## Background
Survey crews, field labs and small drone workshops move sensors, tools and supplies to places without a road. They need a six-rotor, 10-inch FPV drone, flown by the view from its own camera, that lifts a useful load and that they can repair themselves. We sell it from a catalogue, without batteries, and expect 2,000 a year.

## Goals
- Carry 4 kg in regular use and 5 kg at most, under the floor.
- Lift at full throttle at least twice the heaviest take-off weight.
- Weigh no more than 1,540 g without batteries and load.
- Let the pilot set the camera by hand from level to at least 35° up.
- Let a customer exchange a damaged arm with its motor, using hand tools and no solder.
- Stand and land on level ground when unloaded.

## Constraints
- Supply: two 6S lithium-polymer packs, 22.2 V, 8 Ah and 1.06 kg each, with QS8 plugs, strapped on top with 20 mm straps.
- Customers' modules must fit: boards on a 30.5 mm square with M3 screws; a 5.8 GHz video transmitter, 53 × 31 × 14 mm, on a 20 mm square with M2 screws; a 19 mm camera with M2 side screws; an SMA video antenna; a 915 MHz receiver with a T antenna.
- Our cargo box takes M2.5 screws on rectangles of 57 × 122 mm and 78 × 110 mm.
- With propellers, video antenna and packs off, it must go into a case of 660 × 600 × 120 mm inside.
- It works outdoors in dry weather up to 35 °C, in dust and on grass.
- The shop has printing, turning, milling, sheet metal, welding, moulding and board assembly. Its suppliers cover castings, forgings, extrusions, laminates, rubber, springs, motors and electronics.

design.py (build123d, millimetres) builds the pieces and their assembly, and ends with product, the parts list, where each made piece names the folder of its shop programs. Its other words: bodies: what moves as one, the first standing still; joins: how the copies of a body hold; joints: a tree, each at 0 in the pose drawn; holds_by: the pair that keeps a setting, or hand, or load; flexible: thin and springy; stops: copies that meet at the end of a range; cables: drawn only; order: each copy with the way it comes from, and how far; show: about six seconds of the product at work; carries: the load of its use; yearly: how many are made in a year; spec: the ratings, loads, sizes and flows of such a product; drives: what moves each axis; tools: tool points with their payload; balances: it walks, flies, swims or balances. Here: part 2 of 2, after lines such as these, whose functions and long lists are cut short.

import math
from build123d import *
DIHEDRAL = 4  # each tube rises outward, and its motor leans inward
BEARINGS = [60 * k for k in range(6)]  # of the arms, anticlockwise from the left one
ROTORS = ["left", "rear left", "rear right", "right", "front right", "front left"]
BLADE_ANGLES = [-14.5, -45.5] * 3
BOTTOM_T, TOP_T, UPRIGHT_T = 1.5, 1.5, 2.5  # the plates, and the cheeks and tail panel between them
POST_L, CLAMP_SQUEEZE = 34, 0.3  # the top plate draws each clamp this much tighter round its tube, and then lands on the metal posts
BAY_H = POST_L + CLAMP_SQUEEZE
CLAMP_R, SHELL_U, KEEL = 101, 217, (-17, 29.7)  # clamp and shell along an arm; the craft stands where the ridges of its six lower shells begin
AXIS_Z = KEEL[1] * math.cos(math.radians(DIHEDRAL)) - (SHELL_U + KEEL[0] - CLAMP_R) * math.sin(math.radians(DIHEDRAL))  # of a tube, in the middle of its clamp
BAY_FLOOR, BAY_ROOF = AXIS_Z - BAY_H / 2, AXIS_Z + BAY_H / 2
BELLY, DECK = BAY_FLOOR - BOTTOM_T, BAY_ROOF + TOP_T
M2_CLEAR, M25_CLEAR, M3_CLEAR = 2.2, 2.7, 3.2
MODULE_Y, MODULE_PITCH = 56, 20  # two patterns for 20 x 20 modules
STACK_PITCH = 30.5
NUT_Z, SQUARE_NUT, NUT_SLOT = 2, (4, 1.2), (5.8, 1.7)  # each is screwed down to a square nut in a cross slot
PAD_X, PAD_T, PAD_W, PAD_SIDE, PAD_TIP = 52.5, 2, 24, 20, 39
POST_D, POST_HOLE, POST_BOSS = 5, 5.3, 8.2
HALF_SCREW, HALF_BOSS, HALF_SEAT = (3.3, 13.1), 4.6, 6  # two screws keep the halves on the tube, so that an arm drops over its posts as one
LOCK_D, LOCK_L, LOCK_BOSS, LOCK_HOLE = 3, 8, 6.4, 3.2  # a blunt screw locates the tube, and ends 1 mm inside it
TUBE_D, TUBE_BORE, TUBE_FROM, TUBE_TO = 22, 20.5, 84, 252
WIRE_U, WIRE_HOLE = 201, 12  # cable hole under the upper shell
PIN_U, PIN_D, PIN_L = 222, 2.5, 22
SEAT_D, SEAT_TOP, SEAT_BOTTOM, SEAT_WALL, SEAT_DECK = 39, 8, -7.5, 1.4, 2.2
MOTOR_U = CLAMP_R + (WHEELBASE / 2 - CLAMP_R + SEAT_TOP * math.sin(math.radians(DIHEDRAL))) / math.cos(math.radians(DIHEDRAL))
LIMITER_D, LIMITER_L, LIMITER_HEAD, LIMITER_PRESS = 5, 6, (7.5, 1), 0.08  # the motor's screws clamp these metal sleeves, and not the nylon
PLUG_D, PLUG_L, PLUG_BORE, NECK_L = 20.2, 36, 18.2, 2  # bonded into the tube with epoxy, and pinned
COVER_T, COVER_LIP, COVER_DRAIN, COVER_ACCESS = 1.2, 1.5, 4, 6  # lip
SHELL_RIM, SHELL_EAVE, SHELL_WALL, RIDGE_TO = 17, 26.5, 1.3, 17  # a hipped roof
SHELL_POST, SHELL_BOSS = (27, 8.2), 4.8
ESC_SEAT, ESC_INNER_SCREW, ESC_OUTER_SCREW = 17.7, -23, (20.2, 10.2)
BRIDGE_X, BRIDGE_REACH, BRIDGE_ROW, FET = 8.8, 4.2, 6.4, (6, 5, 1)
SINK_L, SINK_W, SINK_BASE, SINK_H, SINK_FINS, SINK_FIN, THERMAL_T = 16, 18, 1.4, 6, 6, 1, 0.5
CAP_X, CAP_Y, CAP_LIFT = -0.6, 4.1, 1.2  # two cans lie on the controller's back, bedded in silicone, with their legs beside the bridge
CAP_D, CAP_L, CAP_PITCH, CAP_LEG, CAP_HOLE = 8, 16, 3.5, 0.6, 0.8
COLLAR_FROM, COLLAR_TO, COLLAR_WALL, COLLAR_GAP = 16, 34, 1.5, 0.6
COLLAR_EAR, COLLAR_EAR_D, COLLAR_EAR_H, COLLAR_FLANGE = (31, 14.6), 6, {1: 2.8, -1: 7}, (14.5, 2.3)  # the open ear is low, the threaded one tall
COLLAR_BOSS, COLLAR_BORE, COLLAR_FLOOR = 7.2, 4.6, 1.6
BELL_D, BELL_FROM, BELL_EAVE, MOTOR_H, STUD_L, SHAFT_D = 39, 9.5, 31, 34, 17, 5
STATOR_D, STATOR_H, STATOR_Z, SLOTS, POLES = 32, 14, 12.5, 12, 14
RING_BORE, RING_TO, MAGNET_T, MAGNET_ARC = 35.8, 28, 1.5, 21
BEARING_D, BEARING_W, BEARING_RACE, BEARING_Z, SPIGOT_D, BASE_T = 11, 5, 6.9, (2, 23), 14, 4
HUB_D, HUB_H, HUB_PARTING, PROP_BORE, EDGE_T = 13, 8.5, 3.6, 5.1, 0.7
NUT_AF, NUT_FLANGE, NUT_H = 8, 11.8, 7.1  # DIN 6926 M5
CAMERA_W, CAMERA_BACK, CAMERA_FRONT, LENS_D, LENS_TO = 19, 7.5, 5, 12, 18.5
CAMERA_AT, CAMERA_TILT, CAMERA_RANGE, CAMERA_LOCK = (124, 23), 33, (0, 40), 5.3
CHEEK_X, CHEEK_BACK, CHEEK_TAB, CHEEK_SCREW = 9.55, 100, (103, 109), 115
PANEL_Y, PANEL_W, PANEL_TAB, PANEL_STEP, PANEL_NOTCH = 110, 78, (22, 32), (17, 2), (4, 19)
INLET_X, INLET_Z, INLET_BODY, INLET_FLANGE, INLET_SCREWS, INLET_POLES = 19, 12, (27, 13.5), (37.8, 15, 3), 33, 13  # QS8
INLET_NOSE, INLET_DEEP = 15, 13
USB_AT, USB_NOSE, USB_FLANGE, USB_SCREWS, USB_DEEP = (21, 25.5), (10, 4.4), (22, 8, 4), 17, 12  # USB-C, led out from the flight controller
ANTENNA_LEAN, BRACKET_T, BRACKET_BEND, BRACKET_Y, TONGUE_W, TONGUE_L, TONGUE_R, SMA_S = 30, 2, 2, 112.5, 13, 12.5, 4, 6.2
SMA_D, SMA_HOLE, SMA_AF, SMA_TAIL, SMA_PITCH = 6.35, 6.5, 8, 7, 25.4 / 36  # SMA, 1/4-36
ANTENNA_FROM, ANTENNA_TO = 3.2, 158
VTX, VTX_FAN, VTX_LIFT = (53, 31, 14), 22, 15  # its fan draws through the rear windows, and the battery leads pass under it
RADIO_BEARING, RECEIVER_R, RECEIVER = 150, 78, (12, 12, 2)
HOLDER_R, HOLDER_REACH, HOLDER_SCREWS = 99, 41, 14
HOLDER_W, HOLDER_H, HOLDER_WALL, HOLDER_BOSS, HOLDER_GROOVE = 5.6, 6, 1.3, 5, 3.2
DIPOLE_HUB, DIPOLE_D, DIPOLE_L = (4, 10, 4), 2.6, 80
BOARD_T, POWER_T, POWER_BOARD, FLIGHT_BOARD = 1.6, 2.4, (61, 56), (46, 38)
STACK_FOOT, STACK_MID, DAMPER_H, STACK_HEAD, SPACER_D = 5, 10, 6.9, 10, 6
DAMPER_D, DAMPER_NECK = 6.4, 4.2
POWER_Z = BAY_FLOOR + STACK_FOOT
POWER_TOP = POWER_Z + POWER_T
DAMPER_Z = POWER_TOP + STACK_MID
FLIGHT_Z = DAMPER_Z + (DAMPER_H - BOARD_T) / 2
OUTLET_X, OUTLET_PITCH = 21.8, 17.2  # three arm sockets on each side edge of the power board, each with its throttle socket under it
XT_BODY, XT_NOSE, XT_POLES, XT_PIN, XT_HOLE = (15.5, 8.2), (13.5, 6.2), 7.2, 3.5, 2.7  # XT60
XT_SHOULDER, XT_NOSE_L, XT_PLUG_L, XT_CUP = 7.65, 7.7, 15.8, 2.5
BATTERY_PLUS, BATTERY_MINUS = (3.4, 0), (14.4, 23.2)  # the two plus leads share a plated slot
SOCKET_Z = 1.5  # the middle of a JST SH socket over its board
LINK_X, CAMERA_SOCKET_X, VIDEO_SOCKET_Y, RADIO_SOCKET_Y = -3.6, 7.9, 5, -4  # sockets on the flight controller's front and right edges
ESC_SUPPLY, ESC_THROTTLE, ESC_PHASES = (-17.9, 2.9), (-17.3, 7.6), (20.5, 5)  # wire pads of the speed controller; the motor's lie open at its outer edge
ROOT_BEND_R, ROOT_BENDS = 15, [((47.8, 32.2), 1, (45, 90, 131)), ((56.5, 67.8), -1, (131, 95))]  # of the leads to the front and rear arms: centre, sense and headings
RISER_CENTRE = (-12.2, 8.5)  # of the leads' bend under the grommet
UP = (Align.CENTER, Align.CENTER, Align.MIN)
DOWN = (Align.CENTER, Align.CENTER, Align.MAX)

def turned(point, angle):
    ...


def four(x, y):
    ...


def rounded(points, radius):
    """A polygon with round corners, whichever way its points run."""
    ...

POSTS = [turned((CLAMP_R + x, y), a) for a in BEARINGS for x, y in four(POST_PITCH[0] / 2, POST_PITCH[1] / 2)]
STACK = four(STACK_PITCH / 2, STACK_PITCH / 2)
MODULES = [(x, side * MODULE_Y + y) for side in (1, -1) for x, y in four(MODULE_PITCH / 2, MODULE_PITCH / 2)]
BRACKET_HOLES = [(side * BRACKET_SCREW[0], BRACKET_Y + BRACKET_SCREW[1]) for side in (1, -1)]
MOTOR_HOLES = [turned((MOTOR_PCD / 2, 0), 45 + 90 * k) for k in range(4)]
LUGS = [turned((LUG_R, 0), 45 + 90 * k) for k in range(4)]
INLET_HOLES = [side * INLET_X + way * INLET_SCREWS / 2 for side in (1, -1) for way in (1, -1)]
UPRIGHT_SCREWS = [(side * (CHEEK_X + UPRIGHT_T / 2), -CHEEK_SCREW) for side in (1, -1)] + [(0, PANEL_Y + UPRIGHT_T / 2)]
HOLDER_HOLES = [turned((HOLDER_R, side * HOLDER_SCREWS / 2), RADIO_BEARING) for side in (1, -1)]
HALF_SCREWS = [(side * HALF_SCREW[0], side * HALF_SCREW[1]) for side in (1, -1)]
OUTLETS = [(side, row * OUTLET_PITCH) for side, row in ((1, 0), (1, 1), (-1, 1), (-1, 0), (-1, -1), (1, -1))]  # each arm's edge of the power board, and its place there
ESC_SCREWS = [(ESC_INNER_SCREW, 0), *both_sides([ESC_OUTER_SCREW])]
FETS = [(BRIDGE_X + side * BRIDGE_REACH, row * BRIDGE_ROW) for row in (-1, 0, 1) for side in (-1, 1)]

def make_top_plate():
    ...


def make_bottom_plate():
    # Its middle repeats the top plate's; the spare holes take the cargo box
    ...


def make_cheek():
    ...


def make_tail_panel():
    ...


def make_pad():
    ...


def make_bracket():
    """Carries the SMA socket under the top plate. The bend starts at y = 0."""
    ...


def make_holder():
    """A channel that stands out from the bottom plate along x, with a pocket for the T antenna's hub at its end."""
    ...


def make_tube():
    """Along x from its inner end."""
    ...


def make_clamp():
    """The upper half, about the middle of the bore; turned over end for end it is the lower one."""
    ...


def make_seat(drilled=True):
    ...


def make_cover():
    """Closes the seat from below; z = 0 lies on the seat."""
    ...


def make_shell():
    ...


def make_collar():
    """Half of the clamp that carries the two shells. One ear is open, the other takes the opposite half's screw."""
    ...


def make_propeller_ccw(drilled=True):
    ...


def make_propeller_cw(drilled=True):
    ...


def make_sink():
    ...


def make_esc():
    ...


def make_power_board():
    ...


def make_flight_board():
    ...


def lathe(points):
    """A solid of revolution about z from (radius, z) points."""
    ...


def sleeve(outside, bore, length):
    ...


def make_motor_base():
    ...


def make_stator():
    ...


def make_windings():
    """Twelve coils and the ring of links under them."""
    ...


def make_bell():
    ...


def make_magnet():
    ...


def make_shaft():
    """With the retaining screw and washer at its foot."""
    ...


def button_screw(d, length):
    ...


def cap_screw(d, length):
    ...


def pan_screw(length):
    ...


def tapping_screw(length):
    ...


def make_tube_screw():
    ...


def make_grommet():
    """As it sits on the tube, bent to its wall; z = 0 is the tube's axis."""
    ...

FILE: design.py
def hexagon(across, bore, height):
    with BuildPart() as nut:
        with BuildSketch():
            RegularPolygon(across / 2, 6, major_radius=False)
            Circle(bore / 2, mode=Mode.SUBTRACT)
        extrude(amount=height)
        add(lathe([(0, 0), (across / 2, 0), (0.6 * across, 0.55), (0.6 * across, height - 0.55), (across / 2, height), (0, height)]), mode=Mode.INTERSECT)
    return nut.part


def make_lock_nut():
    with BuildPart() as nut:
        add(hexagon(NUT_AF, SHAFT_D, 5.2))
        add(lathe([(SHAFT_D / 2, 0), (NUT_FLANGE / 2, 0), (NUT_FLANGE / 2, 1), (3.75, 1.8), (3.75, NUT_H - 0.6), (3.2, NUT_H), (SHAFT_D / 2, NUT_H)]))
    return nut.part


def make_square_nut():
    with BuildPart() as nut:
        Box(SQUARE_NUT[0], SQUARE_NUT[0], SQUARE_NUT[1], align=UP)
        Cylinder(1, SQUARE_NUT[1], align=UP, mode=Mode.SUBTRACT)  # M2
    return nut.part


def make_limiter():
    """z = 0 bears on the motor."""
    r, bore, (head_d, head_t) = (LIMITER_D + LIMITER_PRESS) / 2, M3_CLEAR / 2, LIMITER_HEAD
    return lathe([(bore, 0), (r - 0.15, 0), (r, -0.6), (r, head_t - LIMITER_L), (head_d / 2, head_t - LIMITER_L), (head_d / 2, -LIMITER_L), (bore, -LIMITER_L)])


def make_spring_pin():
    r = PIN_D / 2
    with BuildPart() as pin:
        add(lathe([(r - 0.5, 0), (r - 0.25, 0), (r, 0.5), (r, PIN_L - 0.5), (r - 0.25, PIN_L), (r - 0.5, PIN_L)]))
        with Locations((r, 0, 0)):
            Box(PIN_D, 0.3, PIN_L, align=UP, mode=Mode.SUBTRACT)
    return pin.part


def make_damper():
    r, neck, lip = DAMPER_D / 2, DAMPER_NECK / 2, (DAMPER_H - BOARD_T) / 2
    return lathe([(1.55, 0), (r - 0.6, 0), (r, 0.6), (r, lip), (neck, lip), (neck, DAMPER_H - lip), (r, DAMPER_H - lip), (r, DAMPER_H - 0.6), (r - 0.6, DAMPER_H), (1.55, DAMPER_H)])


def slab(length, width, height):
    with BuildPart() as block:
        with BuildSketch():
            RectangleRounded(length, width, 0.5)
        extrude(amount=height)
    return block.part


def make_capacitor():
    """Lies toward -x, with its legs bent down through the board at z = 0."""
    axis, bend = CAP_LIFT + CAP_D / 2, 1.2
    with BuildPart() as can:
        with Locations((-bend - CAP_L / 2, 0, axis)):
            Cylinder(CAP_D / 2, CAP_L, rotation=(0, 90, 0))
        fillet(can.edges().filter_by(GeomType.CIRCLE), 0.6)
        with Locations((0, CAP_PITCH / 2, axis), (0, -CAP_PITCH / 2, axis)):
            Cylinder(CAP_LEG / 2, axis + BOARD_T + 0.5, align=DOWN)
            with Locations((0.4, 0, 0)):
                Box(bend + 0.4, 0.7, 0.7, align=(Align.MAX, Align.CENTER, Align.CENTER))
    return can.part


def xt_outline(width, height):
    """An XT60's section, across and up; the bevelled side is minus."""
    w, h, bevel = width / 2, height / 2, height / 3
    return rounded([(w, -h), (w, h), (bevel - w, h), (-w, h - bevel), (-w, bevel - h), (bevel - w, -h)], 0)


def xt_plane(x):
    return Plane((x, 0, XT_BODY[1] / 2), (0, 1, 0), (1, 0, 0))


def make_arm_socket():
    """Lies on the board at z = 0, with its legs at x = 0 and its nose toward +x; its two solder tabs are left out"""
    with BuildPart() as socket:
        with BuildSketch(xt_plane(XT_SHOULDER)):
            RectangleRounded(*XT_BODY, 0.5)
        extrude(amount=-XT_SHOULDER - XT_HOLE / 2 - 0.2)
        with BuildSketch(xt_plane(XT_SHOULDER)):
            add(xt_outline(*XT_NOSE))
            with GridLocations(XT_POLES, 0, 2, 1):
                Circle(XT_PIN / 2 - 0.03, mode=Mode.SUBTRACT)
        extrude(amount=XT_NOSE_L)
        with GridLocations(0, XT_POLES, 1, 2):
            Cylinder(XT_HOLE / 2 - 0.1, POWER_T + 1, align=DOWN)
    return socket.part


def make_arm_plug():
    """As it sits on its socket."""
    with BuildPart() as plug:
        with BuildSketch(xt_plane(XT_SHOULDER)):
            add(xt_outline(*XT_BODY))
        extrude(amount=XT_PLUG_L)
        with BuildSketch(xt_plane(XT_SHOULDER)):
            add(xt_outline(XT_NOSE[0] + 0.3, XT_NOSE[1] + 0.3))
        extrude(amount=XT_NOSE_L + 0.2, mode=Mode.SUBTRACT)
        with BuildSketch(xt_plane(XT_SHOULDER + 1)):
            with GridLocations(XT_POLES, 0, 2, 1):
                Circle(XT_PIN / 2)
        extrude(amount=XT_PLUG_L - 1 + XT_CUP)
    return plug.part


def make_camera():
    """Looks along +z; x runs through its pivot."""
    r = LENS_D / 2
    with BuildPart() as camera:
        with BuildSketch(Plane.XY.offset(-CAMERA_BACK)):
            RectangleRounded(CAMERA_W, CAMERA_W, 1.5)
        extrude(amount=CAMERA_BACK + CAMERA_FRONT)
        chamfer(camera.faces().sort_by(Axis.Z)[-1].edges(), 1)
        add(lathe([(0, CAMERA_FRONT), (r + 1.2, CAMERA_FRONT), (r + 1.2, CAMERA_FRONT + 4), (r - 0.5, CAMERA_FRONT + 4), (r - 0.5, LENS_TO - 5), (r, LENS_TO - 5), (r, LENS_TO - 2), (0, LENS_TO - 2)]))
        with Locations(*[(side * CAMERA_W / 2, 0, z) for side in (1, -1) for z in (0, -CAMERA_LOCK)]):
            Cylinder(1, 8, rotation=(0, 90, 0), mode=Mode.SUBTRACT)  # M2
        with Locations((0, -5, -CAMERA_BACK)):
            Box(7, 3, 1.5, align=UP, mode=Mode.SUBTRACT)  # keyed socket
    return camera.part


def make_lens_ring():
    r = LENS_D / 2
    return lathe([(r / 2, LENS_TO - 2), (r, LENS_TO - 2), (r, LENS_TO - 0.5), (r - 0.5, LENS_TO), (r - 1.3, LENS_TO), (r / 2, LENS_TO - 0.9)])


def make_lens():
    return lathe([(0, LENS_TO - 2), (LENS_D / 4, LENS_TO - 2), (LENS_D / 4, LENS_TO - 0.9), (LENS_D / 7, LENS_TO - 0.35), (0, LENS_TO - 0.1)])


def make_transmitter():
    length, width, height = VTX
    with BuildPart() as unit:
        with BuildSketch():
            RectangleRounded(length, width, 2)
        extrude(amount=height)
        with Locations((0, 0, height)), GridLocations(4, 0, 12, 1):
            Box(2.4, width, 6, align=DOWN, mode=Mode.SUBTRACT)  # fins
        with Locations((0, 0, height)):
            Cylinder(VTX_FAN / 2 + 0.5, 6, align=DOWN, mode=Mode.SUBTRACT)
            Cylinder(VTX_FAN / 5, 6, align=DOWN)
            with Locations((0, 0, -2.8)), PolarLocations(VTX_FAN / 3, 7):
                Box(VTX_FAN / 3, 0.6, 4, rotation=(35, 0, 0))
        with Locations(*four(MODULE_PITCH / 2, MODULE_PITCH / 2)):
            Cylinder(1, 4.5, align=UP, mode=Mode.SUBTRACT)  # M2
        with Locations((0, width / 2, 4)):
            Cylinder(1.8, 5, rotation=(90, 0, 0))  # MMCX
        with Locations((-length / 2, 0, 4)):
            Box(3, 9, 3.2, mode=Mode.SUBTRACT)  # keyed socket
    return unit.part


def make_dipole():
    with BuildPart() as dipole:
        Box(*DIPOLE_HUB, align=UP)
        with Locations((0, 0, DIPOLE_HUB[2] / 2)):
            Cylinder(DIPOLE_D / 2, DIPOLE_L, rotation=(90, 0, 0))
    return dipole.part


def panel_socket(nose, reach, flange, screws, thread_d, deep):
    """z = 0 lies on the panel's inner face, and the mating plug comes from +z."""
    with BuildPart() as socket:
        with BuildSketch():
            RectangleRounded(*flange[:2], 3)
            with GridLocations(screws, 0, 2, 1):
                Circle(thread_d / 2, mode=Mode.SUBTRACT)
        extrude(amount=-flange[2])
        with BuildSketch(Plane.XY.offset(reach)):
            RectangleRounded(*nose, 1.5)
        extrude(amount=-reach - deep)
    return socket.part


def make_inlet():
    """Each pin ends 5 mm down a well of its own, where nothing bridges the two."""
    with BuildPart() as inlet:
        add(panel_socket(INLET_BODY, INLET_NOSE, INLET_FLANGE, INLET_SCREWS, 2.5, INLET_DEEP - 3))
        with Locations((0, 0, INLET_NOSE)):
            with GridLocations(INLET_POLES, 0, 2, 1):
                Cylinder(5.3, INLET_NOSE, align=DOWN, mode=Mode.SUBTRACT)
            with Locations((INLET_POLES / 2, 5.2, 0)):
                Box(3, 1.4, INLET_NOSE, align=DOWN, mode=Mode.SUBTRACT)  # the keyway is on minus
        with Locations((0, 0, -INLET_DEEP)), GridLocations(INLET_POLES, 0, 2, 1):
            Cylinder(4, INLET_DEEP + INLET_NOSE - 5, align=UP)
    return inlet.part


def make_usb_socket():
    with BuildPart() as socket:
        add(panel_socket(USB_NOSE, UPRIGHT_T, USB_FLANGE, USB_SCREWS, 2, USB_DEEP))
        with BuildSketch(Plane.XY.offset(UPRIGHT_T)):  # USB-C
            SlotOverall(8.4, 2.6)
            Rectangle(6.7, 0.7, mode=Mode.SUBTRACT)
        extrude(amount=-6.2, mode=Mode.SUBTRACT)
    return socket.part


def make_sma_socket():
    """z = 0 is the bracket's outer face."""
    with BuildPart() as socket:
        add(lathe([(0, -SMA_TAIL), (2, -SMA_TAIL), (2, -BRACKET_T - 2), (SMA_D / 2, -BRACKET_T - 2), (SMA_D / 2, 9), (0, 9)]))
        with Locations((0, 0, -BRACKET_T - 2)):
            add(hexagon(SMA_AF, 3, 2))
    return socket.part


def make_sma_plug():
    with BuildPart() as plug:
        add(lathe([(SMA_D / 2, ANTENNA_FROM), (3.9, ANTENNA_FROM), (3.9, 14), (3, 15), (0, 15), (0, 9), (SMA_D / 2, 9)]))
        with Locations((0, 0, 7)):
            add(hexagon(SMA_AF, SMA_D, 6))
    return plug.part


def make_antenna():
    cap = ANTENNA_TO - 14
    with BuildPart() as antenna:
        add(lathe([(0, 15), (2.4, 15), (2.2, 37), (1.6, 40), (1.6, cap - 4), (2.6, cap - 1), (5.3, cap), (6.4, cap + 1), (6.4, ANTENNA_TO - 1), (5.4, ANTENNA_TO), (0, ANTENNA_TO)]))
        with Locations((0, 0, cap + 2.5)), PolarLocations(6.9, 8):
            Cylinder(1.1, 9, align=UP, mode=Mode.SUBTRACT)
    return antenna.part


# ================================================================ places
ARMS = [Rot(0, 0, a) * Pos(CLAMP_R, 0, AXIS_Z) * Rot(0, -DIHEDRAL, 0) * Pos(-CLAMP_R, 0, 0) for a in BEARINGS]  # x runs along the tube
CLAMPS = [Rot(0, 0, a) * Pos(CLAMP_R, 0, AXIS_Z) for a in BEARINGS]
SEATS = [arm * Pos(MOTOR_U, 0, 0) for arm in ARMS]
MOTORS = [seat * Pos(0, 0, SEAT_TOP) for seat in SEATS]
BELLS = [motor * Rot(0, 0, blade - a) for motor, blade, a in zip(MOTORS, BLADE_ANGLES, BEARINGS)]
FLIP = Rot(180, 0, 0)
UPPER = [arm * Pos(SHELL_U, 0, 0) for arm in ARMS]
LOWER = [place * FLIP for place in UPPER]
CAMERA = Pos(0, -CAMERA_AT[0], BAY_FLOOR + CAMERA_AT[1]) * Rot(90 - CAMERA_TILT, 0, 0)
PIVOTS = [CAMERA * Pos(side * (CHEEK_X + UPRIGHT_T), 0, z) * Rot(0, side * 90, 0) for side in (1, -1) for z in (0, -CAMERA_LOCK)]  # and the stop screws behind them
BRACKET = Pos(0, BRACKET_Y, BAY_ROOF - BRACKET_T)
SMA = BRACKET * Pos(0, 0, -BRACKET_BEND) * Rot(-ANTENNA_LEAN, 0, 0) * Pos(0, SMA_S, BRACKET_BEND + BRACKET_T)
INLETS = [Pos(side * INLET_X, PANEL_Y, BAY_FLOOR + INLET_Z) * Rot(-90, 0, 90 - 90 * side) for side in (1, -1)]  # plus lies inboard
USB = Pos(USB_AT[0], PANEL_Y, BAY_FLOOR + USB_AT[1]) * Rot(-90, 0, 0)
SOCKETS = [Pos(side * OUTLET_X, y, POWER_TOP) * Rot(0, 0, 90 - 90 * side) for side, y in OUTLETS]  # plus lies on the anticlockwise side
TRANSMITTER = Pos(0, MODULE_Y, BAY_FLOOR + VTX_LIFT)
RADIO = Rot(0, 0, RADIO_BEARING) * Pos(0, 0, BAY_FLOOR)

if __name__ == "__main__":
    clamp, tube, seat, cover, shell, collar = make_clamp(), make_tube(), make_seat(), make_cover(), make_shell(), make_collar()
    propeller_cw, propeller_ccw, lock_nut, pin = make_propeller_cw(), make_propeller_ccw(), make_lock_nut(), make_spring_pin()
    base, stator, windings, bell, magnet, shaft = make_motor_base(), make_stator(), make_windings(), make_bell(), make_magnet(), make_shaft()
    flux_ring = sleeve(BELL_D, RING_BORE, RING_TO - BELL_FROM)
    outer_ring, inner_ring = sleeve(BEARING_D, BEARING_RACE + 0.1, BEARING_W), sleeve(BEARING_RACE, SHAFT_D, BEARING_W)
    esc, sink, thermal_pad, capacitor = make_esc(), make_sink(), slab(SINK_L, SINK_W, THERMAL_T), make_capacitor()
    cheek, pad, inlet, damper, post = make_cheek(), make_pad(), make_inlet(), make_damper(), sleeve(POST_D, 3, POST_L)
    stack_foot, stack_nut, stack_post = sleeve(SPACER_D, M3_CLEAR, STACK_FOOT), sleeve(SPACER_D, 3, STACK_MID), sleeve(POST_D, 3, STACK_HEAD)
    vtx_spacer, limiter, square_nut, arm_socket, arm_plug = sleeve(4, M2_CLEAR, VTX_LIFT), make_limiter(), make_square_nut(), make_arm_socket(), make_arm_plug()
    m3x6, m3x30, m25x5 = *(button_screw(3, n) for n in (6, 30)), button_screw(2.5, 5)
    motor_screw, camera_screw, m2x4, m2x5, m2x6, m2x20 = cap_screw(3, 10), cap_screw(2, 6), *(pan_screw(n) for n in (4, 5, 6, 20))
    st22_short, st22_long, st22_half = (tapping_screw(n) for n in (8, 9.5, 13))
    tube_screw, transistor, grommet = make_tube_screw(), slab(*FET), make_grommet()

    assembly = Compound(children=[
        Pos(0, 0, BELLY) * make_bottom_plate(),  # Bottom plate-1
        Pos(0, 0, BAY_ROOF) * make_top_plate(),  # Top plate-1
        *[Pos(side * PAD_X, 0, DECK) * pad for side in (1, -1)],  # Battery pad
        *[Pos(x, y, BAY_FLOOR) * post for x, y in POSTS],  # Clamp post
        *[Pos(x, y, BELLY) * FLIP * m3x6 for x, y in POSTS],  # Post screw
        *[Pos(x, y, DECK) * m3x6 for x, y in POSTS],  # Clamp screw
        *[place * Rot(0, turn, 0) * clamp for turn in (0, 180) for place in CLAMPS],  # Root clamp
        *[place * Pos(x, y, HALF_SEAT) * st22_half for place in CLAMPS for x, y in HALF_SCREWS],  # Clamp half screw
        *[place * Pos(0, 0, BAY_H / 2) * tube_screw for place in CLAMPS],  # Tube screw
        *[arm * Pos(TUBE_FROM, 0, 0) * tube for arm in ARMS],  # Arm tube
        *[arm * Pos(WIRE_U, 0, 0) * grommet for arm in ARMS],  # Wire grommet
        *[place * seat for place in SEATS],  # Motor seat
        *[arm * Pos(PIN_U, PIN_L / 2, 0) * Rot(90, 0, 0) * pin for arm in ARMS],  # Cross pin
        *[place * Pos(0, 0, SEAT_BOTTOM) * cover for place in SEATS],  # Seat cover
        *[place * Pos(x, y, SEAT_BOTTOM - COVER_T) * FLIP * st22_short for place in SEATS for x, y in LUGS],  # Cover screw
        *[place * Pos(x, y, 0) * limiter for place in MOTORS for x, y in MOTOR_HOLES],  # Compression limiter
        *[place * Pos(x, y, -LIMITER_L) * FLIP * motor_screw for place in MOTORS for x, y in MOTOR_HOLES],  # Motor screw
        *[place * base for place in MOTORS],  # Motor base
        *[place * Pos(0, 0, STATOR_Z) * stator for place in MOTORS],  # Motor stator
        *[place * Pos(0, 0, STATOR_Z) * windings for place in MOTORS],  # Motor windings
        *[place * Pos(0, 0, z) * outer_ring for place in MOTORS for z in BEARING_Z],  # Bearing outer ring
        *[place * Pos(0, 0, z) * inner_ring for place in BELLS for z in BEARING_Z],  # Bearing inner ring
        *[place * shaft for place in BELLS],  # Motor shaft
        *[place * bell for place in BELLS],  # Motor bell
        *[place * Pos(0, 0, BELL_FROM) * flux_ring for place in BELLS],  # Motor flux ring
        *[place * Pos(0, 0, STATOR_Z - 0.5) * Rot(0, 0, 360 / POLES * k) * magnet for place in BELLS for k in range(POLES)],  # Motor magnet
        *[place * Pos(0, 0, MOTOR_H) * propeller_cw for place in BELLS[0::2]],  # Propeller CW
        *[place * Pos(0, 0, MOTOR_H) * propeller_ccw for place in BELLS[1::2]],  # Propeller CCW
        *[place * Pos(0, 0, MOTOR_H + HUB_H) * lock_nut for place in BELLS],  # Propeller nut
        *[place * shell for place in UPPER + LOWER],  # Vented shell
        *[place * collar for place in UPPER + LOWER],  # Shell collar
        *[place * Pos(SHELL_POST[0], side * SHELL_POST[1], SHELL_RIM - COLLAR_FLOOR) * FLIP * st22_short for place in UPPER + LOWER for side in (1, -1)],  # Shell screw
        *[place * Pos(*COLLAR_EAR, COLLAR_EAR_H[1]) * st22_long for place in UPPER + LOWER],  # Collar screw
        *[place * Pos(0, 0, ESC_SEAT) * FLIP * esc for place in UPPER],  # Speed controller
        *[place * Pos(x, y, ESC_SEAT - BOARD_T) * FLIP * st22_short for place in UPPER for x, y in ESC_SCREWS],  # Controller screw
        *[place * Pos(x, y, ESC_SEAT) * transistor for place in UPPER for x, y in FETS],  # Bridge transistor
        *[place * Pos(BRIDGE_X, 0, ESC_SEAT + FET[2]) * thermal_pad for place in UPPER],  # Thermal pad
        *[place * Pos(BRIDGE_X, 0, ESC_SEAT + FET[2] + THERMAL_T) * sink for place in UPPER],  # Heat sink
        *[place * Pos(CAP_X, side * CAP_Y, ESC_SEAT) * capacitor for place in UPPER for side in (1, -1)],  # Capacitor
        *[Pos(x, y, BELLY) * FLIP * m3x30 for x, y in STACK],  # Stack bolt
        *[Pos(x, y, BAY_FLOOR) * stack_foot for x, y in STACK],  # Stack foot
        Pos(0, 0, POWER_Z) * make_power_board(),  # Power board-1
        *[place * arm_socket for place in SOCKETS],  # Arm socket
        *[place * arm_plug for place in SOCKETS],  # Arm plug
        *[Pos(x, y, POWER_TOP) * stack_nut for x, y in STACK],  # Stack spacer
        *[Pos(x, y, DAMPER_Z) * damper for x, y in STACK],  # Stack damper
        Pos(0, 0, FLIGHT_Z) * make_flight_board(),  # Flight controller-1
        *[Pos(x, y, DAMPER_Z + DAMPER_H) * stack_post for x, y in STACK],  # Stack post
        *[Pos(x, y, DECK) * m3x6 for x, y in STACK],  # Stack screw
        *[Plane((x, 0, BAY_FLOOR), (0, -1, 0), (-1, 0, 0)).location * cheek for x in (CHEEK_X + UPRIGHT_T, -CHEEK_X)],  # Camera cheek
        CAMERA * make_camera(),  # Camera-1
        CAMERA * make_lens_ring(),  # Lens ring-1
        CAMERA * make_lens(),  # Lens-1
        *[place * camera_screw for place in PIVOTS],  # Camera screw
        Pos(0, PANEL_Y + UPRIGHT_T, BAY_FLOOR) * Rot(90, 0, 0) * make_tail_panel(),  # Tail panel-1
        *[Pos(x, y, BAY_FLOOR + NUT_Z) * square_nut for x, y in UPRIGHT_SCREWS],  # Upright nut
        *[Pos(x, y, BELLY) * FLIP * m2x5 for x, y in UPRIGHT_SCREWS],  # Upright screw
        *[place * inlet for place in INLETS],  # Battery inlet
        *[Pos(x, PANEL_Y + UPRIGHT_T, BAY_FLOOR + INLET_Z) * Rot(-90, 0, 0) * m25x5 for x in INLET_HOLES],  # Inlet screw
        USB * make_usb_socket(),  # USB socket-1
        *[USB * Pos(side * USB_SCREWS / 2, 0, UPRIGHT_T) * m2x6 for side in (1, -1)],  # USB screw
        TRANSMITTER * make_transmitter(),  # Video transmitter-1
        *[Pos(x, y, BAY_FLOOR) * vtx_spacer for x, y in MODULES[:4]],  # Transmitter spacer
        *[Pos(x, y, BELLY) * FLIP * m2x20 for x, y in MODULES[:4]],  # Transmitter screw
        RADIO * Pos(RECEIVER_R, 0, 0) * slab(*RECEIVER),  # Receiver-1
        RADIO * Pos(HOLDER_R, 0, 0) * make_holder(),  # Antenna holder-1
        *[Pos(x, y, BELLY) * FLIP * st22_short for x, y in HOLDER_HOLES],  # Holder screw
        RADIO * Pos(HOLDER_R + HOLDER_REACH, 0, HOLDER_WALL) * make_dipole(),  # Receiver antenna-1
        BRACKET * make_bracket(),  # Antenna bracket-1
        *[Pos(x, y, DECK) * m2x4 for x, y in BRACKET_HOLES],  # Bracket screw
        SMA * make_sma_socket(),  # Antenna socket-1
        SMA * hexagon(SMA_AF, SMA_D, 2),  # Socket nut-1
        SMA * make_sma_plug(),  # Antenna plug-1
        SMA * make_antenna(),  # Video antenna-1
    ])


# ================================================================ product
def at(place, x=0, y=0, z=0):
    return [round(v, 3) for v in (place * Pos(x, y, z)).position]


def way(place, x, y, z):
    return [round(v, 5) for v in ((place * Pos(x, y, z)).position - place.position).normalized()]


def copies(name, count, k=0):
    """The k-th set of count copies of a piece."""
    return [f"{name}-{k * count + i + 1}" for i in range(count)]


def thread(d, pitch, start, end, male=False):
    return {"male": male, "d": d, "pitch": pitch, "from": list(start), "to": list(end)}


def made(name, material, finish):
    return {name: {"folder": name.lower().replace(" ", "_"), "material": material, "finish": finish}}


def bought(name, material, finish, grams, *threads):
    return {"bought": name, "material": material, "finish": finish, "grams": grams, **({"threads": list(threads)} if threads else {})}


def put(names, source=None, travel=30):
    step = {"put": [names] if isinstance(names, str) else names}
    return {**step, "from": source, "travel": travel} if source else step


def cable(d, finish, *points):
    """points: (place, point, direction), all on the frame unless a body is named after them."""
    return {"d": d, "finish": finish, "through": [[p[3] if len(p) > 3 else "frame", at(p[0], *p[1]), way(p[0], *p[2])] for p in points]}


WORLD, ABOVE, BELOW, FORWARD, AFT = Location(), [0, 0, 1], [0, 0, -1], [0, -1, 0], [0, 1, 0]
MOTOR_NAME = "brushless outrunner motor 3214, 900 KV, 25.2 V 72 A, shaft 5"
CAMERA_NAME = "FPV camera 19 x 19, analogue 1500 TVL, 2.1 mm lens, 5 to 20 V 0.6 W, brass M2 inserts"
ANTENNA_NAME = "video antenna 5.8 GHz RHCP, SMA plug"
SOCKET_NAME = "SMA bulkhead socket with nut, on an MMCX lead"
MOTOR_FIXED = {"Motor base": 1, "Motor stator": 1, "Motor windings": 1, "Bearing outer ring": 2}
MOTOR_TURNING = {"Motor bell": 1, "Motor shaft": 1, "Motor flux ring": 1, "Motor magnet": POLES, "Bearing inner ring": 2}
PROPELLERS = [f"Propeller {'CCW' if k % 2 else 'CW'}-{k // 2 + 1}" for k in range(6)]
RED, BLACK, GREY = "red rubber", "black rubber", "grey rubber"


def motor_parts(parts, k):
    return [copy for name, count in parts.items() for copy in copies(name, count, k)]

def arm_steps(k):
    """One arm is built aside: the motor on its seat, the two shells, then all three and the root clamp on the tube.
    The phases are soldered at the controller's open edge before the shell goes on, and the plug once the supply pair is through the tube."""
    n, arm = k + 1, ARMS[k]
    up, down = way(arm, 0, 0, 1), way(arm, 0, 0, -1)
    return [
        {"group": f"drive {n}", "steps": [put(f"Motor seat-{n}"), put(copies("Compression limiter", 4, k), down), put(motor_parts({**MOTOR_FIXED, **MOTOR_TURNING}, k), up),
                                          put(copies("Motor screw", 4, k), down), put(f"Seat cover-{n}", down), put(copies("Cover screw", 4, k), down)]},
        {"group": f"controller {n}", "steps": [put(f"Speed controller-{n}"), put(copies("Bridge transistor", 6, k), up), *[put(can, up) for can in copies("Capacitor", 2, k)],
                                               put(f"Thermal pad-{n}", up), put(f"Heat sink-{n}", up)]},
        {"group": f"upper shell {n}", "steps": [put(f"Vented shell-{n}"), put(f"@controller {n}", down), put(copies("Controller screw", 3, k), down),
                                                put(f"Shell collar-{n}", down), put(copies("Shell screw", 2, k), down)]},
        {"group": f"lower shell {n}", "steps": [put(f"Vented shell-{n + 6}"), put(f"Shell collar-{n + 6}", up), put(copies("Shell screw", 2, k + 6), up)]},
        {"group": f"arm {n}", "steps": [put(f"Arm tube-{n}"), put(f"@drive {n}", way(arm, 1, 0, 0), PLUG_L + 10), put(f"Cross pin-{n}", way(arm, 0, 1, 0), 40), put(f"Wire grommet-{n}", up, 15),
                                        put(f"@upper shell {n}", up), put(f"@lower shell {n}", down), put(f"Collar screw-{n}", up, 40), put(f"Collar screw-{n + 6}", down, 40),
                                        put(f"Root clamp-{n + 6}", BELOW), put(f"Root clamp-{n}", ABOVE), put([*copies("Clamp half screw", 2, k), f"Tube screw-{n}"], ABOVE)]}]


def root_bends(k, aside, low, high):
    """A lead's two bends from its socket to a front or rear arm; aside: how far it lies anticlockwise of the middle; it rises from low to high."""
    side, y = OUTLETS[k]
    row, points = math.copysign(1, y), []
    for n, (centre, sense, heading) in enumerate([(*bend, heading) for *bend, headings in ROOT_BENDS for heading in headings] if y else (), 1):
        (u, v), (du, dv) = turned((0, side * row * aside - sense * ROOT_BEND_R), heading), turned((1, 0), heading)
        points.append((WORLD, (side * (centre[0] + u), row * (centre[1] + v), low + (high - low) * n / 6), (side * du, row * dv, (high - low) / 65)))
    return points


def riser(k, radius, y):
    """A lead's bend from the tube up into the grommet."""
    x, z = RISER_CENTRE
    return [(ARMS[k], (WIRE_U + x + u, y, z + w), (du, 0, dw)) for (u, w), (du, dw) in [(turned((0, -radius), a), turned((1, 0), a)) for a in (0, 45, 90)]]


def arm_cables(k):
    """Supply pair and throttle lead through the tube, and the phases over its end. The bare ends are bent into their holes."""
    arm, shell, socket, hole, under, out = ARMS[k], UPPER[k], SOCKETS[k], WIRE_U - SHELL_U, ESC_SEAT - BOARD_T, []
    for side, colour in ((1, RED), (-1, BLACK)):
        aside = side * XT_POLES / 2
        out.append(cable(3.5, colour, (socket, (XT_SHOULDER + XT_PLUG_L + XT_CUP, aside, XT_BODY[1] / 2), (1, 0, 0)), *root_bends(k, aside, POWER_TOP + XT_BODY[1] / 2, AXIS_Z - 1),
                         (arm, (TUBE_FROM + 3, aside, 0), (1, 0, 0)), (arm, (CLAMP_R + 20, aside, 0), (1, 0, 0)), *riser(k, 11.5, side * 1.8),
                         (shell, (ESC_SUPPLY[0] + 0.5, side * (ESC_SUPPLY[1] - 0.4), under), (-0.2, side * 0.2, 1))))
    out.append(cable(1.8, BLACK, (socket, (POWER_BOARD[0] / 2 - OUTLET_X, 0, -POWER_T - SOCKET_Z), (1, 0, 0)), (socket, (XT_SHOULDER + XT_PLUG_L + XT_CUP, 0, -2), (1, 0, 0.2)),
                     *root_bends(k, 0, POWER_TOP - 2, AXIS_Z - 6), (arm, (TUBE_FROM + 3, 0, -5), (1, 0, 0)), *riser(k, 14.7, 0),
                     (shell, (hole + 2.5, -1.8, 12.9), (0, -1, 1)), (shell, (hole + 1.8, -ESC_THROTTLE[1], under - 1.1), (-0.2, -1, 0))))
    for side in (-1, 0, 1):
        out.append(cable(2.8, BLACK, (shell, (ESC_PHASES[0], side * (ESC_PHASES[1] - 1), under - 1.5), (1, -0.25 * side, -0.1)), (shell, (COLLAR_TO - 5, side * 2.9, 14.3), (1, 0, 0)),
                         (MOTORS[k], (-BELL_D / 2, side * 3, 6), (1, 0, 0)), (MOTORS[k], (-12.5, side * 3, 6.7), (1, 0, 0.2))))
    return out


def centre_cables():
    socket, lying, out = FLIGHT_Z + BOARD_T + SOCKET_Z, POWER_TOP + 3.3, []
    front, right, high = -FLIGHT_BOARD[1] / 2, -FLIGHT_BOARD[0] / 2, BAY_ROOF - 5
    for side, inlet in zip((1, -1), INLETS):  # under the transmitter, each side of its spacers
        for (x, y), lane, pole, colour in ((BATTERY_PLUS, 3.6, -1, RED), (BATTERY_MINUS, 16.5, 1, BLACK)):
            out.append(cable(6.3, colour, (WORLD, (side * x, y, lying), (0, 1, 0)), *[(WORLD, (side * lane, MODULE_Y + along, lying), (0, 1, 0)) for along in (-12, 10)],
                             (inlet, (pole * INLET_POLES / 2, 0, -INLET_DEEP), (0.2, 0, 1))))
    for k, colour in zip((-1.5, -0.5, 0.5, 1.5), (RED, BLACK, GREY, GREY)):  # the receiver's four cores
        out.append(cable(0.9, colour, (WORLD, (right, RADIO_SOCKET_Y + k, socket), (-1, 0, 0)), (WORLD, (k - 36, 10, socket - 1), (0, 1, -0.1)),
                         (WORLD, (k - 37, 31, POWER_TOP + 5), (0, 1, -1)), (WORLD, (-48, 39 + k, BAY_FLOOR + 3), (-1, 0, -0.4)), (RADIO, (RECEIVER_R - RECEIVER[0] / 2, -k, 1.3), (1, 0, 0))))
    return out + [
        cable(1.2, GREY, (WORLD, (LINK_X, -POWER_BOARD[1] / 2, POWER_TOP + SOCKET_Z), (0, -1, 0)), (WORLD, (LINK_X, -37, (POWER_TOP + SOCKET_Z + socket) / 2), (0, 0, 1)),
              (WORLD, (LINK_X, front, socket), (0, 1, 0))),
        cable(2, BLACK, (WORLD, (CAMERA_SOCKET_X, front, socket), (0, -1, 0)), (WORLD, (4, -70, BAY_FLOOR + 5), (0, -1, 0)), (WORLD, (0, -100, BAY_FLOOR + 5), (0, -1, 0)),
              (CAMERA, (0, -5, -CAMERA_BACK), (0, 0, 1), "camera")),
        cable(2, BLACK, (WORLD, (right, VIDEO_SOCKET_Y, socket), (-1, 0, 0)), (WORLD, (-34, 16, socket + 2), (0, 1, 0)), (WORLD, (-37.5, MODULE_Y - 11, socket), (0, 1, -0.2)),
              (TRANSMITTER, (-VTX[0] / 2, 0, 4), (1, 0, 0))),
        cable(3, BLACK, (WORLD, (-right, 0, socket), (1, 0, 0)), (WORLD, (38, 15, socket + 3), (0, 1, 0.2)), (WORLD, (31, 66, high), (-0.25, 1, 0)),
              (WORLD, (21.5, 86, high - 2), (-0.2, 1, -0.2)), (USB, (0, 0, -USB_DEEP), (0, 0, 1))),
        cable(1.8, BLACK, (TRANSMITTER, (0, VTX[1] / 2 + 2.5, 4), (0, 1, 0)), (WORLD, (0, PANEL_Y - 3, BAY_FLOOR + PANEL_NOTCH[1] + 1.2), (0, 1, 0)), (SMA, (0, 0, -SMA_TAIL), (0, 0, 1))),
        cable(1.2, BLACK, *[(RADIO, (r, 0, z), (1, 0, 0)) for r, z in ((RECEIVER_R + RECEIVER[0] / 2, 1.2), (HOLDER_R - 3, HOLDER_WALL + 0.8),
                                                                       (HOLDER_R + HOLDER_REACH - DIPOLE_HUB[0] / 2, HOLDER_WALL + 0.8))])]


def spin(turns):
    return {f"rotor {name}": (1 if k % 2 else -1) * 360 * turns for k, name in enumerate(ROTORS)}


NYLON, LAMINATE, CARBON, MOULDED = "PA6-GF30", "G10 laminate", "#3a3a3c plastic", "#2c2c2e plastic"
product = {
    "name": "FPV hexacopter",
    "yearly": 2000,
    "pieces": {
        **made("Top plate", LAMINATE, CARBON), **made("Bottom plate", LAMINATE, CARBON), **made("Camera cheek", LAMINATE, CARBON),
        **made("Tail panel", LAMINATE, CARBON), **made("Arm tube", LAMINATE, CARBON),
        **made("Root clamp", NYLON, MOULDED), **made("Motor seat", NYLON, MOULDED), **made("Seat cover", NYLON, MOULDED),
        **made("Vented shell", NYLON, MOULDED), **made("Shell collar", NYLON, MOULDED), **made("Antenna holder", NYLON, MOULDED),
        **made("Propeller CW", NYLON, CARBON), **made("Propeller CCW", NYLON, CARBON),
        **made("Battery pad", "rubber EPDM", "black rubber"), **made("Antenna bracket", "aluminium 5052-H32", "black anodised"),
        **made("Heat sink", "aluminium 6063-T6", "black anodised"),
        **made("Speed controller", "FR4", "black plastic"), **made("Power board", "FR4", "black plastic"), **made("Flight controller", "FR4", "black plastic"),
        # 115 g in all
        "Motor base": bought(MOTOR_NAME, "aluminium 7075", "black anodised", 9.5, *[thread(3, 0.5, (x, y, 0), (x, y, BASE_T)) for x, y in MOTOR_HOLES]),
        "Motor stator": bought(MOTOR_NAME, "silicon steel", "grey steel", 35),
        "Motor windings": bought(MOTOR_NAME, "copper", "copper", 18),
        "Bearing outer ring": bought(MOTOR_NAME, "bearing steel", "steel", 1.2),
        "Bearing inner ring": bought(MOTOR_NAME, "bearing steel", "steel", 0.6),
        "Motor shaft": bought(MOTOR_NAME, "steel", "blackened steel", 7, thread(5, 0.8, (0, 0, MOTOR_H + 4), (0, 0, MOTOR_H + STUD_L), True)),
        "Motor bell": bought(MOTOR_NAME, "aluminium 7075", "black anodised", 5),
        "Motor flux ring": bought(MOTOR_NAME, "steel", "#3c3c40 paint", 18.7),
        "Motor magnet": bought(MOTOR_NAME, "neodymium 48SH", "nickel", 1.3),
        "Camera": bought(CAMERA_NAME, "ABS", "black plastic", 5, *[thread(2, 0.4, (side * CAMERA_W / 2, 0, z), (side * (CAMERA_W / 2 - 4), 0, z)) for side in (1, -1) for z in (0, -CAMERA_LOCK)]),
        "Lens ring": bought(CAMERA_NAME, "aluminium", "brass", 0.6),
        "Lens": bought(CAMERA_NAME, "glass", "#3b3a22 plastic", 0.4),
        "Video transmitter": bought("video transmitter 5.8 GHz 3 W, 7 to 28 V, with heat sink and built-in fan", "aluminium", "black anodised", 19,
                                    *[thread(2, 0.4, (x, y, 0), (x, y, 4.5)) for x, y in four(MODULE_PITCH / 2, MODULE_PITCH / 2)]),
        "Antenna socket": bought(SOCKET_NAME, "brass", "gold", 3, thread(SMA_D, SMA_PITCH, (0, 0, -1), (0, 0, 9), True)),
        "Socket nut": bought("SMA panel nut 1/4-36", "brass", "gold", 0.4, thread(SMA_D, SMA_PITCH, (0, 0, 0), (0, 0, 2))),
        "Antenna plug": bought(ANTENNA_NAME, "brass", "gold", 3, thread(SMA_D, SMA_PITCH, (0, 0, ANTENNA_FROM), (0, 0, 9))),
        "Video antenna": bought(ANTENNA_NAME, "PC", "black plastic", 7),
        "Receiver": bought("radio receiver 915 MHz, 12 x 12, 5 V, in a heat-shrink sleeve", "FR4", "blue plastic", 0.6),
        "Receiver antenna": bought("T antenna 915 MHz", "PVC", "black plastic", 1.5),
        "Battery inlet": bought("QS8 anti-spark panel plug with two brass M2.5 nuts in its flange, 110 A, 180 A for a minute, 300 A peak", "PA66", "black plastic", 17,
                                *[thread(2.5, 0.45, (side * INLET_SCREWS / 2, 0, 0), (side * INLET_SCREWS / 2, 0, -INLET_FLANGE[2])) for side in (1, -1)]),
        "Arm socket": bought("XT60PW-F board socket, 60 A, 100 A peak", "PA66", "black plastic", 3.6),
        "Arm plug": bought("XT60 cable plug with split pins, 60 A, 100 A peak", "PA66", "black plastic", 3.2),
        "USB socket": bought("USB-C panel socket with two brass M2 nuts, on a 150 mm lead with a plug", "PVC", "black plastic", 3,
                             *[thread(2, 0.4, (side * USB_SCREWS / 2, 0, 0), (side * USB_SCREWS / 2, 0, -USB_FLANGE[2])) for side in (1, -1)]),
        "Capacitor": bought("solid polymer capacitor 220 uF 50 V, 18 milliohm, 4 A ripple at 105 C, 8 x 16", "aluminium", "plain aluminium", 1.2),
        "Thermal pad": bought("insulating adhesive thermal pad 16 x 18 x 0.5", "acrylic", "grey plastic", 0.27),
        "Stack damper": bought("silicone damping grommet M3 for flight controllers", "silicone", "blue rubber", 0.14),
        "Clamp post": bought("aluminium round spacer M3 x 34, threaded, outside 5", "aluminium", "black anodised", 1.19, thread(3, 0.5, (0, 0, 0), (0, 0, POST_L))),
        "Stack post": bought("aluminium round spacer M3 x 10, threaded, outside 5", "aluminium", "black anodised", 0.35, thread(3, 0.5, (0, 0, 0), (0, 0, STACK_HEAD))),
        "Stack spacer": bought("aluminium round spacer M3 x 10, threaded, outside 6", "aluminium", "plain aluminium", 0.61, thread(3, 0.5, (0, 0, 0), (0, 0, STACK_MID))),
        "Stack foot": bought("round spacer M3 x 5, bore 3.2, outside 6, nylon", "pa6", "natural white nylon", 0.115),
        "Transmitter spacer": bought("round spacer M2 x 15, bore 2.2, outside 4, nylon", "pa6", "natural white nylon", 0.15),
        "Compression limiter": bought("headed, knurled compression limiter for M3, 5 x 6, head 7.5", "aluminium", "plain aluminium", 0.26),
        "Upright nut": bought("thin square nut DIN 562 M2", "steel", "blackened steel", 0.13, thread(2, 0.4, (0, 0, 0), (0, 0, SQUARE_NUT[1]))),
        "Cross pin": {**bought("slotted spring pin ISO 8752 2.5 x 22, heavy duty, 4.38 kN", "spring steel", "blackened steel", 0.5), "flexible": True},
        "Wire grommet": {**bought("rubber grommet for a 12 mm hole, 12 x 8, 0.8 mm panel", "rubber", BLACK, 0.87), "flexible": True},
        "Tube screw": bought("thread-forming screw for plastics 3 x 8, pan head, blunt end", "steel", "blackened steel", 0.6, thread(LOCK_D, -1.1, (0, 0, 0), (0, 0, -LOCK_L), True)),
        "Camera screw": bought("socket cap screw M2 x 6 with a nylon thread lock patch", "steel", "blackened steel", 0.25, thread(2, 0.4, (0, 0, 0), (0, 0, -6), True)),
        "Propeller nut": bought("self-locking nylon-insert flange nut DIN 6926 M5", "steel", "blackened steel", 1.8, thread(SHAFT_D, 0.8, (0, 0, 0), (0, 0, NUT_H))),
        "Bridge transistor": bought("N-channel MOSFET CSD18509Q5B, 40 V, 1 milliohm, SON 5 x 6", "epoxy", "black plastic", 0.12),
        **{name: {"bought": size, "finish": "blackened steel"} for name, size in {
            "Post screw": "ISO7380 M3x6", "Clamp screw": "ISO7380 M3x6", "Stack bolt": "ISO7380 M3x30", "Stack screw": "ISO7380 M3x6", "Inlet screw": "ISO7380 M2.5x5",
            "Motor screw": "ISO4762 M3x10", "Bracket screw": "ISO7045 M2x4", "Transmitter screw": "ISO7045 M2x20", "Upright screw": "ISO7045 M2x5", "USB screw": "ISO7045 M2x6",
            "Clamp half screw": "TAPPING 2.2x13", "Holder screw": "TAPPING 2.2x8",
            "Collar screw": "TAPPING 2.2x9.5", "Cover screw": "TAPPING 2.2x8", "Shell screw": "TAPPING 2.2x8", "Controller screw": "TAPPING 2.2x8"}.items()},
    },
    "bodies": {"frame": ["Bottom plate-1"], "camera": ["Camera-1", "Lens ring-1", "Lens-1", *copies("Camera screw", 4)],
               **{f"{name} rotor": [*motor_parts(MOTOR_TURNING, k), PROPELLERS[k], f"Propeller nut-{k + 1}"] for k, name in enumerate(ROTORS)}},
    # The machine screws of frame and motors get removable threadlocker, which is not listed
    "joins": [
        *[[f"{name}-{n + lower}", f"Arm tube-{n}", "clamp"] for name in ("Root clamp", "Shell collar") for lower in (0, 6) for n in range(1, 7)],
        *[[f"Cross pin-{n}", f"{name}-{n}", "press"] for name in ("Arm tube", "Motor seat") for n in range(1, 7)],
        *[[f"Motor seat-{n}", f"Arm tube-{n}", "glue"] for n in range(1, 7)],  # epoxy
        *[[name, f"Motor seat-{k + 1}", "press"] for k in range(6) for name in copies("Compression limiter", 4, k)],
        *[[f"Wire grommet-{n}", f"Arm tube-{n}", "snap"] for n in range(1, 7)],
        *[[name, f"Speed controller-{k + 1}", "solder"] for k in range(6) for name in copies("Bridge transistor", 6, k)],  # reflowed with the board's other parts
        *[[f"Thermal pad-{k + 1}", name, "glue"] for k in range(6) for name in (*copies("Bridge transistor", 6, k), f"Heat sink-{k + 1}")],
        *[[name, f"Speed controller-{k + 1}", "solder"] for k in range(6) for name in copies("Capacitor", 2, k)],
        *[[name, "Power board-1", "solder"] for name in copies("Arm socket", 6)],
        *[[f"Arm plug-{n}", f"Arm socket-{n}", "press"] for n in range(1, 7)],  # by its sprung pins
        ["Lens-1", "Lens ring-1", "glue"], ["Lens ring-1", "Camera-1", "glue"],  # the lens comes fitted, screwed in and locked at focus
        *[[name, "Top plate-1", "glue"] for name in copies("Battery pad", 2)],  # self-adhesive
        ["Receiver antenna-1", "Antenna holder-1", "glue"],  # silicone, in its pocket
        ["Receiver-1", "Bottom plate-1", "glue"]],  # double-sided tape
    "joints": [
        *[{"name": f"rotor {name}", "type": "hinge", "on": "frame", "moves": f"{name} rotor", "at": at(MOTORS[k], z=STATOR_Z), "axis": way(MOTORS[k], 0, 0, 1)} for k, name in enumerate(ROTORS)],
        {"name": "camera tilt", "type": "hinge", "on": "frame", "moves": "camera", "at": at(CAMERA), "axis": [-1, 0, 0],
         "range": [a - CAMERA_TILT for a in CAMERA_RANGE], "holds_by": ["Camera screw-1", "Camera cheek-1"]}],  # all four screws clamp the cheeks, and are slackened to aim
    "stops": [{"joint": "camera tilt", "at": a - CAMERA_TILT, "between": ["Camera screw-2", "Camera cheek-1"]} for a in CAMERA_RANGE],
    # 0.0106 N m an ampere at the controller's 60 A and 65 A; 900 rpm a volt at 22.2 V, unloaded
    "drives": [{"joint": f"rotor {name}", "by": [f"Motor stator-{k + 1}", f"Motor flux ring-{k + 1}"], "rated": 0.64, "peak": 0.69, "speed": 900 * 22.2 * 6, "brake": False}
               for k, name in enumerate(ROTORS)],
    "tools": [{"on": "Bottom plate-1", "at": [0, 0, BELLY], "payload_kg": 4}],
    "balances": True,
    # Rails:
    #   22.2 V (25.2 full), 120 A in loaded flight, 360 A for a minute, 390 A peak: two 6S 8 Ah packs, sold apart, charged alike and strapped on the pads
    #     -> two QS8 anti-spark inlets -> 8 AWG -> power board -> six XT60 sockets. The leads are soldered to board and inlets on the bench
    #   12 V 3 A and 5 V 3 A: the power board's converters, for cargo gear
    #   9 V 2 A, 5 V 3 A and 3.3 V: the flight controller's converters, fed with 22.2 V, 1.6 A, through the plugged flat link behind a 3 A fuse
    #   USB 5 V: from the socket at the tail; diodes keep it to the flight controller's logic and the receiver
    # Every board has a 27 V flat surge clamp (32.5 V at 40 A) under parts rated 36 V and more. The motors' supply has no fuse, which would drop the craft
    # Each motor: three 16 AWG phases from the speed controller on its arm; commutation by back-EMF, so no encoder, and no brake
    # Each speed controller: 60 A, and held to 65 A by its own shunt; a 14 AWG pair to an XT60 plug, and a throttle and telemetry lead to the socket under it (M1 to M6)
    # The flight controller adds up the six currents from the telemetry, and warns of low volts
    # Camera: 9 V and video, to the flight controller. Transmitter and its fan: 9 V, video and control from it, 25 mW until armed; coax to the SMA socket
    # Receiver: 5 V and serial from the flight controller; coax to the T antenna on its holder
    # Gyro and barometer are on the flight controller. Stop: the radio's arming switch cuts all six throttles, a lost link lands and then disarms; the two plugs isolate
    "cables": [c for k in range(6) for c in arm_cables(k)] + centre_cables(),
    "order": [
        put("Bottom plate-1"), put(copies("Clamp post", 24), ABOVE, 40), put(copies("Post screw", 24), BELOW),
        {"group": "distributor", "steps": [put("Power board-1"), put(copies("Arm socket", 6), ABOVE)]},
        put(copies("Stack bolt", 4), BELOW, 40), put(copies("Stack foot", 4), ABOVE, 40), put("@distributor", ABOVE, 40), put(copies("Stack spacer", 4), ABOVE, 40),
        {"group": "tail", "steps": [put("Tail panel-1"), *[put(name, FORWARD) for name in (*copies("Battery inlet", 2), "USB socket-1")],
                                    put([*copies("Inlet screw", 4), *copies("USB screw", 2), "Upright nut-3"], AFT)]},
        put("@tail", ABOVE, 45), put("Upright screw-3", BELOW),
        *[step for k in range(6) for step in arm_steps(k)],
        *[step for k in range(6) for step in (put(f"@arm {k + 1}", ABOVE, 45), put(f"Arm plug-{k + 1}", way(SOCKETS[k], 1, 0, 0), XT_NOSE_L + 4))],
        {"group": "damped controller", "steps": [put("Flight controller-1"), put(copies("Stack damper", 4), ABOVE, 10)]},
        put("@damped controller", ABOVE), put(copies("Stack post", 4), ABOVE),
        put(copies("Transmitter spacer", 4), ABOVE, 40), put("Video transmitter-1", ABOVE, 40), put(copies("Transmitter screw", 4), BELOW),
        put("Antenna holder-1", ABOVE, 40), put(copies("Holder screw", 2), BELOW), put(["Receiver-1", "Receiver antenna-1"], ABOVE, 40),
        {"group": "nose", "steps": [put(["Camera-1", "Lens ring-1", "Lens-1"]), put("Camera cheek-1", [1, 0, 0]), put("Camera cheek-2", [-1, 0, 0]),
                                    put([*copies("Camera screw", 2), "Upright nut-1"], [1, 0, 0]), put([*copies("Camera screw", 2, 1), "Upright nut-2"], [-1, 0, 0])]},
        put("@nose", ABOVE, 45), put(copies("Upright screw", 2), BELOW),
        {"group": "aerial mount", "steps": [put("Antenna bracket-1"), put("Antenna socket-1", way(SMA, 0, 0, -1)), put("Socket nut-1", way(SMA, 0, 0, 1))]},
        {"group": "deck", "steps": [put("Top plate-1"), put("@aerial mount", BELOW), put(copies("Bracket screw", 2), ABOVE)]},
        put("@deck", ABOVE, 50), put(copies("Clamp screw", 24), ABOVE), put(copies("Stack screw", 4), ABOVE), put(copies("Battery pad", 2), ABOVE),
        put(["Antenna plug-1", "Video antenna-1"], way(SMA, 0, 0, 1)),
        *[put(name, way(MOTORS[k], 0, 0, 1)) for k in range(6) for name in (PROPELLERS[k], f"Propeller nut-{k + 1}")]],
    "show": [{"move": {"camera tilt": -CAMERA_TILT}, "seconds": 0.7}, {"move": {"camera tilt": 0}, "seconds": 0.7}, {"move": spin(1), "seconds": 1.6},
             {"move": spin(8), "seconds": 3, "steady": True}],
    # The two packs on the deck, and the heaviest payload under the floor
    "carries": [{"on": copies("Battery pad", 2), "newtons": 21}, {"on": ["Bottom plate-1"], "newtons": 49}],
    "spec": {"grams": 1540, "volts": 22.2, "mates": [["Power board-1", f"holes {STACK_PITCH}"], ["Flight controller-1", f"holes {STACK_PITCH}"]],
             "loads": [{"on": f"Motor seat-{k + 1}", "newtons": 39, "way": way(MOTORS[k], 0, 0, 1), "at": at(MOTORS[k])} for k in (0, 4)]},
}
